**Kick-off memo: 60 mL sample vial**

Environmental field crews and contract laboratories need a screw-neck vial for water and soil that will be analysed for volatile organic compounds. Crews fill it until the liquid domes over the rim, cap it, then invert it to look for bubbles. Laboratories also store extracts in it. We sell it bare; customers have their own caps and septa.

**Needs**
- Hold 60 mL with some air left above a stored sample.
- Drop freely into existing racks with 28.5 mm holes. The racks have 160 mm of headroom for the capped vial.
- Weigh no more than 40 g empty, because it ships by the tray.
- Stand on a level bench without rocking.
- Admit a 15 mm soil corer.
- Show a bubble from any side. Nothing that touches the sample may take up or give off organics.
- Bear a cap closed by a strong hand, 2.0 N m.
- Empty and open: withstand steam at 121 °C followed by a bench at 20 °C, plus methanol, ethanol and bleach, and drain upside down after washing. Full vials are chilled, never frozen or steamed.

**Cap interface, 24-400 finish**
- Thread crest 23.47 to 23.88 mm, neck wall 21.34 to 21.74 mm.
- Pitch 3.175 mm, one start, right hand, at least one full turn.
- Thread begins 0.56 to 1.32 mm below the rim.
- Nothing wider than the crest in the top 9.78 mm.
- Bore at least 13.11 mm.
- Septa are 2.54 or 3.18 mm thick and seal on the rim.

**Volume and cost**

We plan on 2,000,000 a year. It is a cheap item, often used once, so cost per piece matters a great deal.

**Supply**

We are a laboratory glassware maker with hot forming, cutting, grinding, annealing, printing and packing. Outside suppliers offer tubing, moulded glass, plastics, closures and tooling.

**Design reasoning**

## What the cap, the rack and the sample ask for

The cap fixes the outside of the neck and the rack limits the body. I am free to choose the tube, the length, the bore, the shoulder, the base and the run of the thread.

The governing load is the closed cap. The brief sets 2.0 N m. With an assumed friction of 0.185, acting at 9.8 mm on the rim and an effective 13.0 mm on the thread, the cap force is 2,000 / (0.185 × 22.8 + 0.5) ≈ 420 N. It presses down on the rim and pulls up under the thread. The hand holds the body, so the full torque also passes through the glass below the neck.

## Tube diameter against headroom

A one-piece vial with a round body suits the rack and leaves no joint for a sample to reach. Its diameter is squeezed from both sides.

| Option | Result at the brief's limits | Verdict |
|---|---|---|
| 24 mm tube, 1.1 mm wall | 60 mL needs about 152 mm of body, plus 14 mm of neck: over 160 mm before the cap | Too tall |
| 27.5 mm tube, 1.1 mm wall | 140 mm tall, 65 mL to the brim | Chosen |
| 30 mm tube | Does not enter a 28.5 mm hole | Too wide |
| Blow-moulded, 27.5 mm, wall about 2 mm | 160 mm² of glass × 130 mm × 2.23 g/cm³ ≈ 46 g before neck and base | Too heavy |

Drawn tube also gives an even wall with no mould seam to look through. With the tube held to ±0.25 mm, the widest body still has 0.37 mm of clearance a side in the rack.

The inside diameter is 25.3 mm, or 503 mm² of area. At 140 mm tall the vial holds about 65.5 mL brimful, and a 60 mL sample stands about 19 mm below the rim.

## Which glass

Plastics can take up or give off organics, so the vial is glass. Soda-lime glass is cheaper, but it expands about 9 × 10⁻⁶ per kelvin against 3.3 × 10⁻⁶ for borosilicate 3.3. If the skin cooled by 100 K while the rest stayed hot, the stress would be EαΔT/(1−ν):

- Soda-lime: 70,000 × 9 × 10⁻⁶ × 100 / 0.78 ≈ 81 MPa.
- Borosilicate: 64,000 × 3.3 × 10⁻⁶ × 100 / 0.8 ≈ 26 MPa.

Cooling in air is much milder than either figure, but the ratio of three stands. Borosilicate also resists the water, alcohols and bleach, and gives off no organics. I leave it clear, with no coating or print.

## A neck that seals and still lets the corer in

I set the neck wall at 21.5 mm and the crest at 23.7 mm, both near the middle of their bands. The minimum bore of 13.11 mm would stop the 15 mm corer, so I open it to 17.8 mm. That leaves 1.85 mm of glass in the neck.

The rim is the only sealing face. R0.5 on both edges leaves a flat land 0.85 mm wide for the septum. A quarter turn of the cap advances 3.175 / 4 ≈ 0.8 mm, which squeezes a 3.18 mm septum by 25%.

Below the thread is a short waist of 20.4 mm, with a 1.3 mm wall. It is the weakest ring in torsion: 2,000 × 10.2 / 7,150 mm⁴ ≈ 2.9 MPa.

The shoulder slopes out at about 38 degrees to the axis and is about 1.2 mm thick. It reaches the crest diameter only 15.6 mm below the rim, well past the 9.78 mm that must stay clear for the cap. The same slope inside lets wash water run out when the vial is inverted.

## How far the thread should run

One full turn meets the finish. I let the ridge run 690 degrees, with 525 degrees at full height, because a longer ridge can spread the cap's pull.

The ridge stands 1.1 mm proud and is 2.14 mm thick at the neck wall before its root blend. With the pull at mid-height:

- Shared over all 98.5 mm of full ridge: 4.3 N/mm × 0.55 mm × 6 / 2.14² ≈ 3.1 MPa.
- Carried by one turn only, as a short cap thread might do: 6.2 N/mm gives about 4.5 MPa.

The R0.5 root could raise these by about half, to roughly 4.7 and 6.7 MPa. Annealed borosilicate is commonly allowed 7 MPa for lasting tension. The second case has almost no reserve, and a cap with less friction pulls harder. Below about 0.18 this case exceeds 7 MPa; at 0.10, which a PTFE-faced septum and a slick cap can approach, it reaches 6.7 × 720 / 420 ≈ 11.5 MPa. Before release, the friction of customers' caps has to be measured and the ridge given a thicker root and a larger root radius to suit. The neck then needs a torque test.

The crest is R0.75. Both ends sink into the neck wall, over 45 degrees at the top and 120 degrees at the bottom, so the cap meets no blunt step. The lead angle is atan(3.175 / (π × 22.6)) ≈ 2.6 degrees. At the assumed friction the cap does not unwind by itself.

## A base closed in the flame

Closing a spinning tube leaves extra glass at the centre. I allow for a lens 0.4 mm high and about 10 mm across on the inside, and lift the middle of the underside by 0.6 mm. Only a flat ring touches the bench, from about 21.2 to 22.5 mm in diameter.

The heel is R2.5 outside and R1.4 inside on the same centre, so the wall stays 1.1 mm round the corner. Even glass there matters for annealing and for sudden cooling.

## Forming two million a year

| Piece | Material | Process | What it asks of the shape |
|---|---|---|---|
| Vial | Borosilicate glass 3.3, clear | Formed from tube in the flame, thread rolled between dies, annealed | Body left as drawn; plain bore for the plug; rounded thread with faded ends; rounded corners |

No body mould is needed. The neck has 114 mm² of glass in section against 91 mm² in the tube, so each millimetre of neck takes about 1.25 mm of tube, and more where the thread runs. The glass has to be gathered as it is rolled in.

The vial's only bought material is the tubing. Caps and septa are the customer's.

## From tube to tray

1. Heat the spinning end, then roll in the shoulder and neck on a plug.
2. Roll the thread between dies and finish the rim.
3. Part the tube in the flame.
4. Reheat the closed end and press the base on a former.
5. Anneal, then gauge the neck, rim and length.
6. Pack in divided trays.

There is nothing to assemble. The user places a septum in the cap and screws it on.

## Check against the brief

| Target | Verdict |
|---|---|
| 60 mL with air left | Met: 65.5 mL brimful; about 63 mL with a 27.25 mm tube and a 1.2 mm wall |
| 28.5 mm rack hole | Met: 27.5 mm body, 27.75 mm at most |
| 160 mm capped | Met: 140 mm of glass; about 144 mm with a squeezed septum and a 1.5 mm cap top |
| 40 g empty | Met: 13.7 cm³ × 2.23 g/cm³ ≈ 31 g |
| Stands without rocking | Met by shape: one flat ring, centre raised 0.6 mm |
| 15 mm corer | Met: 17.8 mm bore |
| Bubbles visible, no organics | Met: clear bare glass, no seam or print |
| 24-400 finish | Met: crest 23.7, wall 21.5, pitch 3.175 mm, right hand, 1.46 full turns, start about 1 mm below the rim |
| 2.0 N m closing torque | Not shown, and to be tested: sums at 2.0 N m and the assumed friction stay under 7 MPa, narrowly if one turn carries the load; a slicker cap exceeds it, so the ridge's root must be settled first |
| Steam, then a cool bench | To be tested: material suits it |
| Methanol, ethanol, bleach | Met by the material |
| Drains upside down | Met: sloped shoulder, rounded inside corners |
| 2,000,000 a year, cheap | Process suits the volume; not costed: tubing price and forming time per vial are still to be worked out |

**Weak spots**
- The vial is tall for its base. Empty, its centre of mass is 67 mm above the centre of the heel radius, so it tips at atan(11.25 / 67) ≈ 9.5 degrees. It also rolls when lying down. In use it belongs in a rack. For the bench this stays open: the buyer has to say whether 9.5 degrees is enough there. If not, the vial needs a separate foot.
- Parting in the flame holds length only to about 0.5 mm. The rack headroom absorbs that.
- A full, closed vial must not be frozen or steamed. Chilling it from 20 to 4 °C is allowed: the drop is a sixth of that after steam, and the water shrinks slightly.

design.py (build123d, millimetres) builds the pieces and their assembly, and ends with product, the parts list, where each made piece names the folder of its shop programs. Its other words: bodies: what moves as one, the first standing still; order: each copy with the way it comes from, and how far; yearly: how many are made in a year; spec: the ratings, loads, sizes and flows of such a product.

FILE: design.py
from build123d import *


# Body: drawn tube. The vial tips at 9.5 degrees, so it is used in a rack
HEIGHT = 140
BODY_D = 27.5
WALL = 1.1
HEEL_R = 2.5

# Base: a standing ring round a hollow, and a lens of glass where the tube closed
RING_D = 20
HOLLOW_D = 16
HOLLOW_H = 0.6
LENS_D = 9.5
LENS_TOP_D = 6
LENS_H = 0.4
BASE_BLEND_R = 4

# Shoulder and waist
SHOULDER_Z = 122
SHOULDER_R = 6
WAIST_D = 20.4
WAIST_Z = 126.5
WAIST_R = 2.5
FLARE_Z = 129

# Neck: 24-400 finish, 8 threads to the inch, right hand
CREST_D = 23.7
NECK_D = 21.5
NECK_Z = 131
BORE_D = 17.8
RIM_R = 0.5
LAND_R = (NECK_D + BORE_D) / 4  # middle of the rim
PITCH = 3.175
CREST_R = 0.75
ROOT_R = 0.5
RIDGE_H = 1.4  # from the crest to a little inside the neck wall
THREAD_Z = 138.2  # middle of the ridge at its upper end
THREAD_TOP_Z = 139  # the band of the neck that the ridge takes up
THREAD_FOOT_Z = 131.7

# Run of the thread in degrees, clockwise and downward from its start
THREAD_START = 120
THREAD_WRAP = 690
LEAD_IN = 45
RUN_OUT = 120
SECTION_STEP = 15

# Half section from the axis to the rim: (r, z, radius of that corner)
OUTSIDE = [
    (0, HOLLOW_H, 0),
    (HOLLOW_D / 2, HOLLOW_H, BASE_BLEND_R),
    (RING_D / 2, 0, BASE_BLEND_R),
    (BODY_D / 2, 0, HEEL_R),
    (BODY_D / 2, SHOULDER_Z, SHOULDER_R),
    (WAIST_D / 2, WAIST_Z, WAIST_R),
    (WAIST_D / 2, FLARE_Z, WAIST_R),
    (NECK_D / 2, NECK_Z, WAIST_R),
    (NECK_D / 2, HEIGHT, RIM_R),
]
INSIDE = [
    (0, HOLLOW_H + WALL + LENS_H, 0),
    (LENS_TOP_D / 2, HOLLOW_H + WALL + LENS_H, BASE_BLEND_R),
    (LENS_D / 2, HOLLOW_H + WALL, BASE_BLEND_R),
    (HOLLOW_D / 2, HOLLOW_H + WALL, BASE_BLEND_R),
    (RING_D / 2, WALL, BASE_BLEND_R),
    (BODY_D / 2 - WALL, WALL, HEEL_R - WALL),
    (BODY_D / 2 - WALL, SHOULDER_Z - WALL / 2, SHOULDER_R - WALL),
    (BORE_D / 2, WAIST_Z - WALL / 4, WAIST_R + WALL),
    (BORE_D / 2, HEIGHT, RIM_R),
]


def make_vial():
    # Thread section: 30 degree flanks that meet at the origin, rounded to a crest CREST_R below it
    with BuildSketch() as ridge:
        Triangle(A=60, B=60, c=(RIDGE_H + CREST_R) * 2 / 3**0.5, align=(Align.CENTER, Align.MAX))
        fillet(ridge.vertices().sort_by(Axis.Y)[-1], CREST_R)

    with BuildPart() as vial:
        # Base, body, shoulder and neck
        corners = OUTSIDE + INSIDE[::-1]
        with BuildSketch(Plane.XZ) as section:
            Polygon(*[(r, z) for r, z, _ in corners], align=None)
            for r, z, radius in corners:
                if radius:
                    fillet(section.vertices().sort_by_distance((r, z, 0))[0], radius)
        revolve(axis=Axis.Z)

        # Thread: one ridge, whose ends sink into the neck wall, blended all round its root
        for angle in range(0, THREAD_WRAP + 1, SECTION_STEP):
            sunk = max(0, 1 - angle / LEAD_IN, 1 - (THREAD_WRAP - angle) / RUN_OUT) ** 2
            with BuildSketch(Plane.XZ.rotated((0, 0, THREAD_START - angle))):
                with Locations((CREST_D / 2 + CREST_R - sunk * RIDGE_H, THREAD_Z - PITCH * angle / 360)):
                    add(ridge.sketch, rotation=-90)
        loft()
        fillet(vial.edges(Select.NEW), ROOT_R)
    return vial.part


if __name__ == "__main__":
    assembly = Compound(children=[
        Location((0, 0, 0)) * make_vial(),  # Vial-1
    ])

CAP_N = 420  # pull of a cap closed with 2 N m
UNDER_RIDGE = [(NECK_D + CREST_D) / 4, 0, THREAD_Z - PITCH * THREAD_START / 360 - CREST_R]
GRIP = [BODY_D / 2, 0, HEIGHT / 2]
product = {
    "name": "Clear glass EPA vial, 60 mL",
    "yearly": 2000000,
    "pieces": {
        "Vial": {
            # Type I borosilicate
            "folder": "vial", "material": "borosilicate glass 3.3", "finish": "clear",
            # The modelled ridge with its faded ends; 1.5 turns of it have the full height
            "threads": [{"male": True, "d": CREST_D, "pitch": PITCH,
                         "from": [0, 0, THREAD_TOP_Z], "to": [0, 0, THREAD_FOOT_Z]}],
        },
    },
    "bodies": {"vial": ["Vial-1"]},
    "order": [{"put": ["Vial-1"]}],
    "spec": {
        "size": [BODY_D, BODY_D, HEIGHT],
        "grams": 31,
        "mates": [["Vial-1", "24-400 neck"]],
        "wetted": ["Vial-1"],
        "meets": ["water", "methanol", "ethanol", "bleach", "autoclave"],
        # A full, closed vial is neither frozen nor autoclaved
        "range_c": [0, 121],
        # The cap presses on the rim and pulls as hard under the ridge; its torque shears the waist with 2.9 MPa
        "loads": [
            {"on": "Vial-1", "newtons": CAP_N, "way": [0, 0, -1], "at": [LAND_R, 0, HEIGHT]},
            {"on": "Vial-1", "newtons": CAP_N, "way": [0, 0, 1], "at": UNDER_RIDGE},
        ],
        # Cap, needle, tap and rack are other ware and stand still; the hand moves the vial against them
        "acts": [
            {"act": "lift", "mate": "vial tray", "from": 0, "to": 50, "grip": "Vial-1", "at": GRIP,
             "by": ["weight of the glass"], "curve": [[0, 0.3], [50, 0.3]], "source": "worked"},
            {"act": "screw cap open", "mate": "24-400 cap", "from": 0, "to": 540, "grip": "Vial-1", "at": GRIP,
             "hold": "24-400 cap", "by": ["septum on the rim", "thread friction"],
             "curve": [[0, 0], [5, 600], [30, 330], [60, 150], [90, 30], [540, 20]], "source": "estimated"},
            # Brimful, it holds 65 mL
            {"act": "lower from the tap, full", "mate": "tap", "from": 0, "to": 50, "grip": "Vial-1", "at": GRIP,
             "by": ["weight of glass and water"], "curve": [[0, -0.95], [50, -0.95]], "source": "worked"},
            # The last quarter turn squeezes a 3.18 septum by 25%
            {"act": "screw cap close", "mate": "24-400 cap", "from": 0, "to": 540, "grip": "Vial-1", "at": GRIP,
             "hold": "24-400 cap", "by": ["thread friction", "septum on the rim"],
             "curve": [[0, 20], [450, 30], [480, 300], [510, 660], [540, 1120]],
             "source": "worked, with estimated friction and septum stiffness"},
            # Full and capped it weighs 1 N, centred 0.5 above the grip: the torque in N mm
            {"act": "invert to look for bubbles", "mate": "24-400 cap", "from": 0, "to": 180, "grip": "Vial-1", "at": GRIP,
             "by": ["weight of glass, water and cap"],
             "curve": [[0, 0], [45, -0.35], [90, -0.5], [135, -0.35], [180, 0]], "source": "worked"},
            {"act": "stand in rack", "mate": "vial rack", "from": 0, "to": 50, "grip": "Vial-1", "at": GRIP,
             "by": ["weight of glass, water and cap"], "curve": [[0, -1], [50, -1]], "source": "worked"},
            {"act": "raise onto the sampling needle", "mate": "needle", "from": 0, "to": 20, "grip": "Vial-1", "at": GRIP,
             "by": ["septum of the cap", "weight of glass, water and cap"],
             "curve": [[0, 1], [3, 11], [5, 4], [20, 4]], "source": "estimated"},
        ],
    },
}
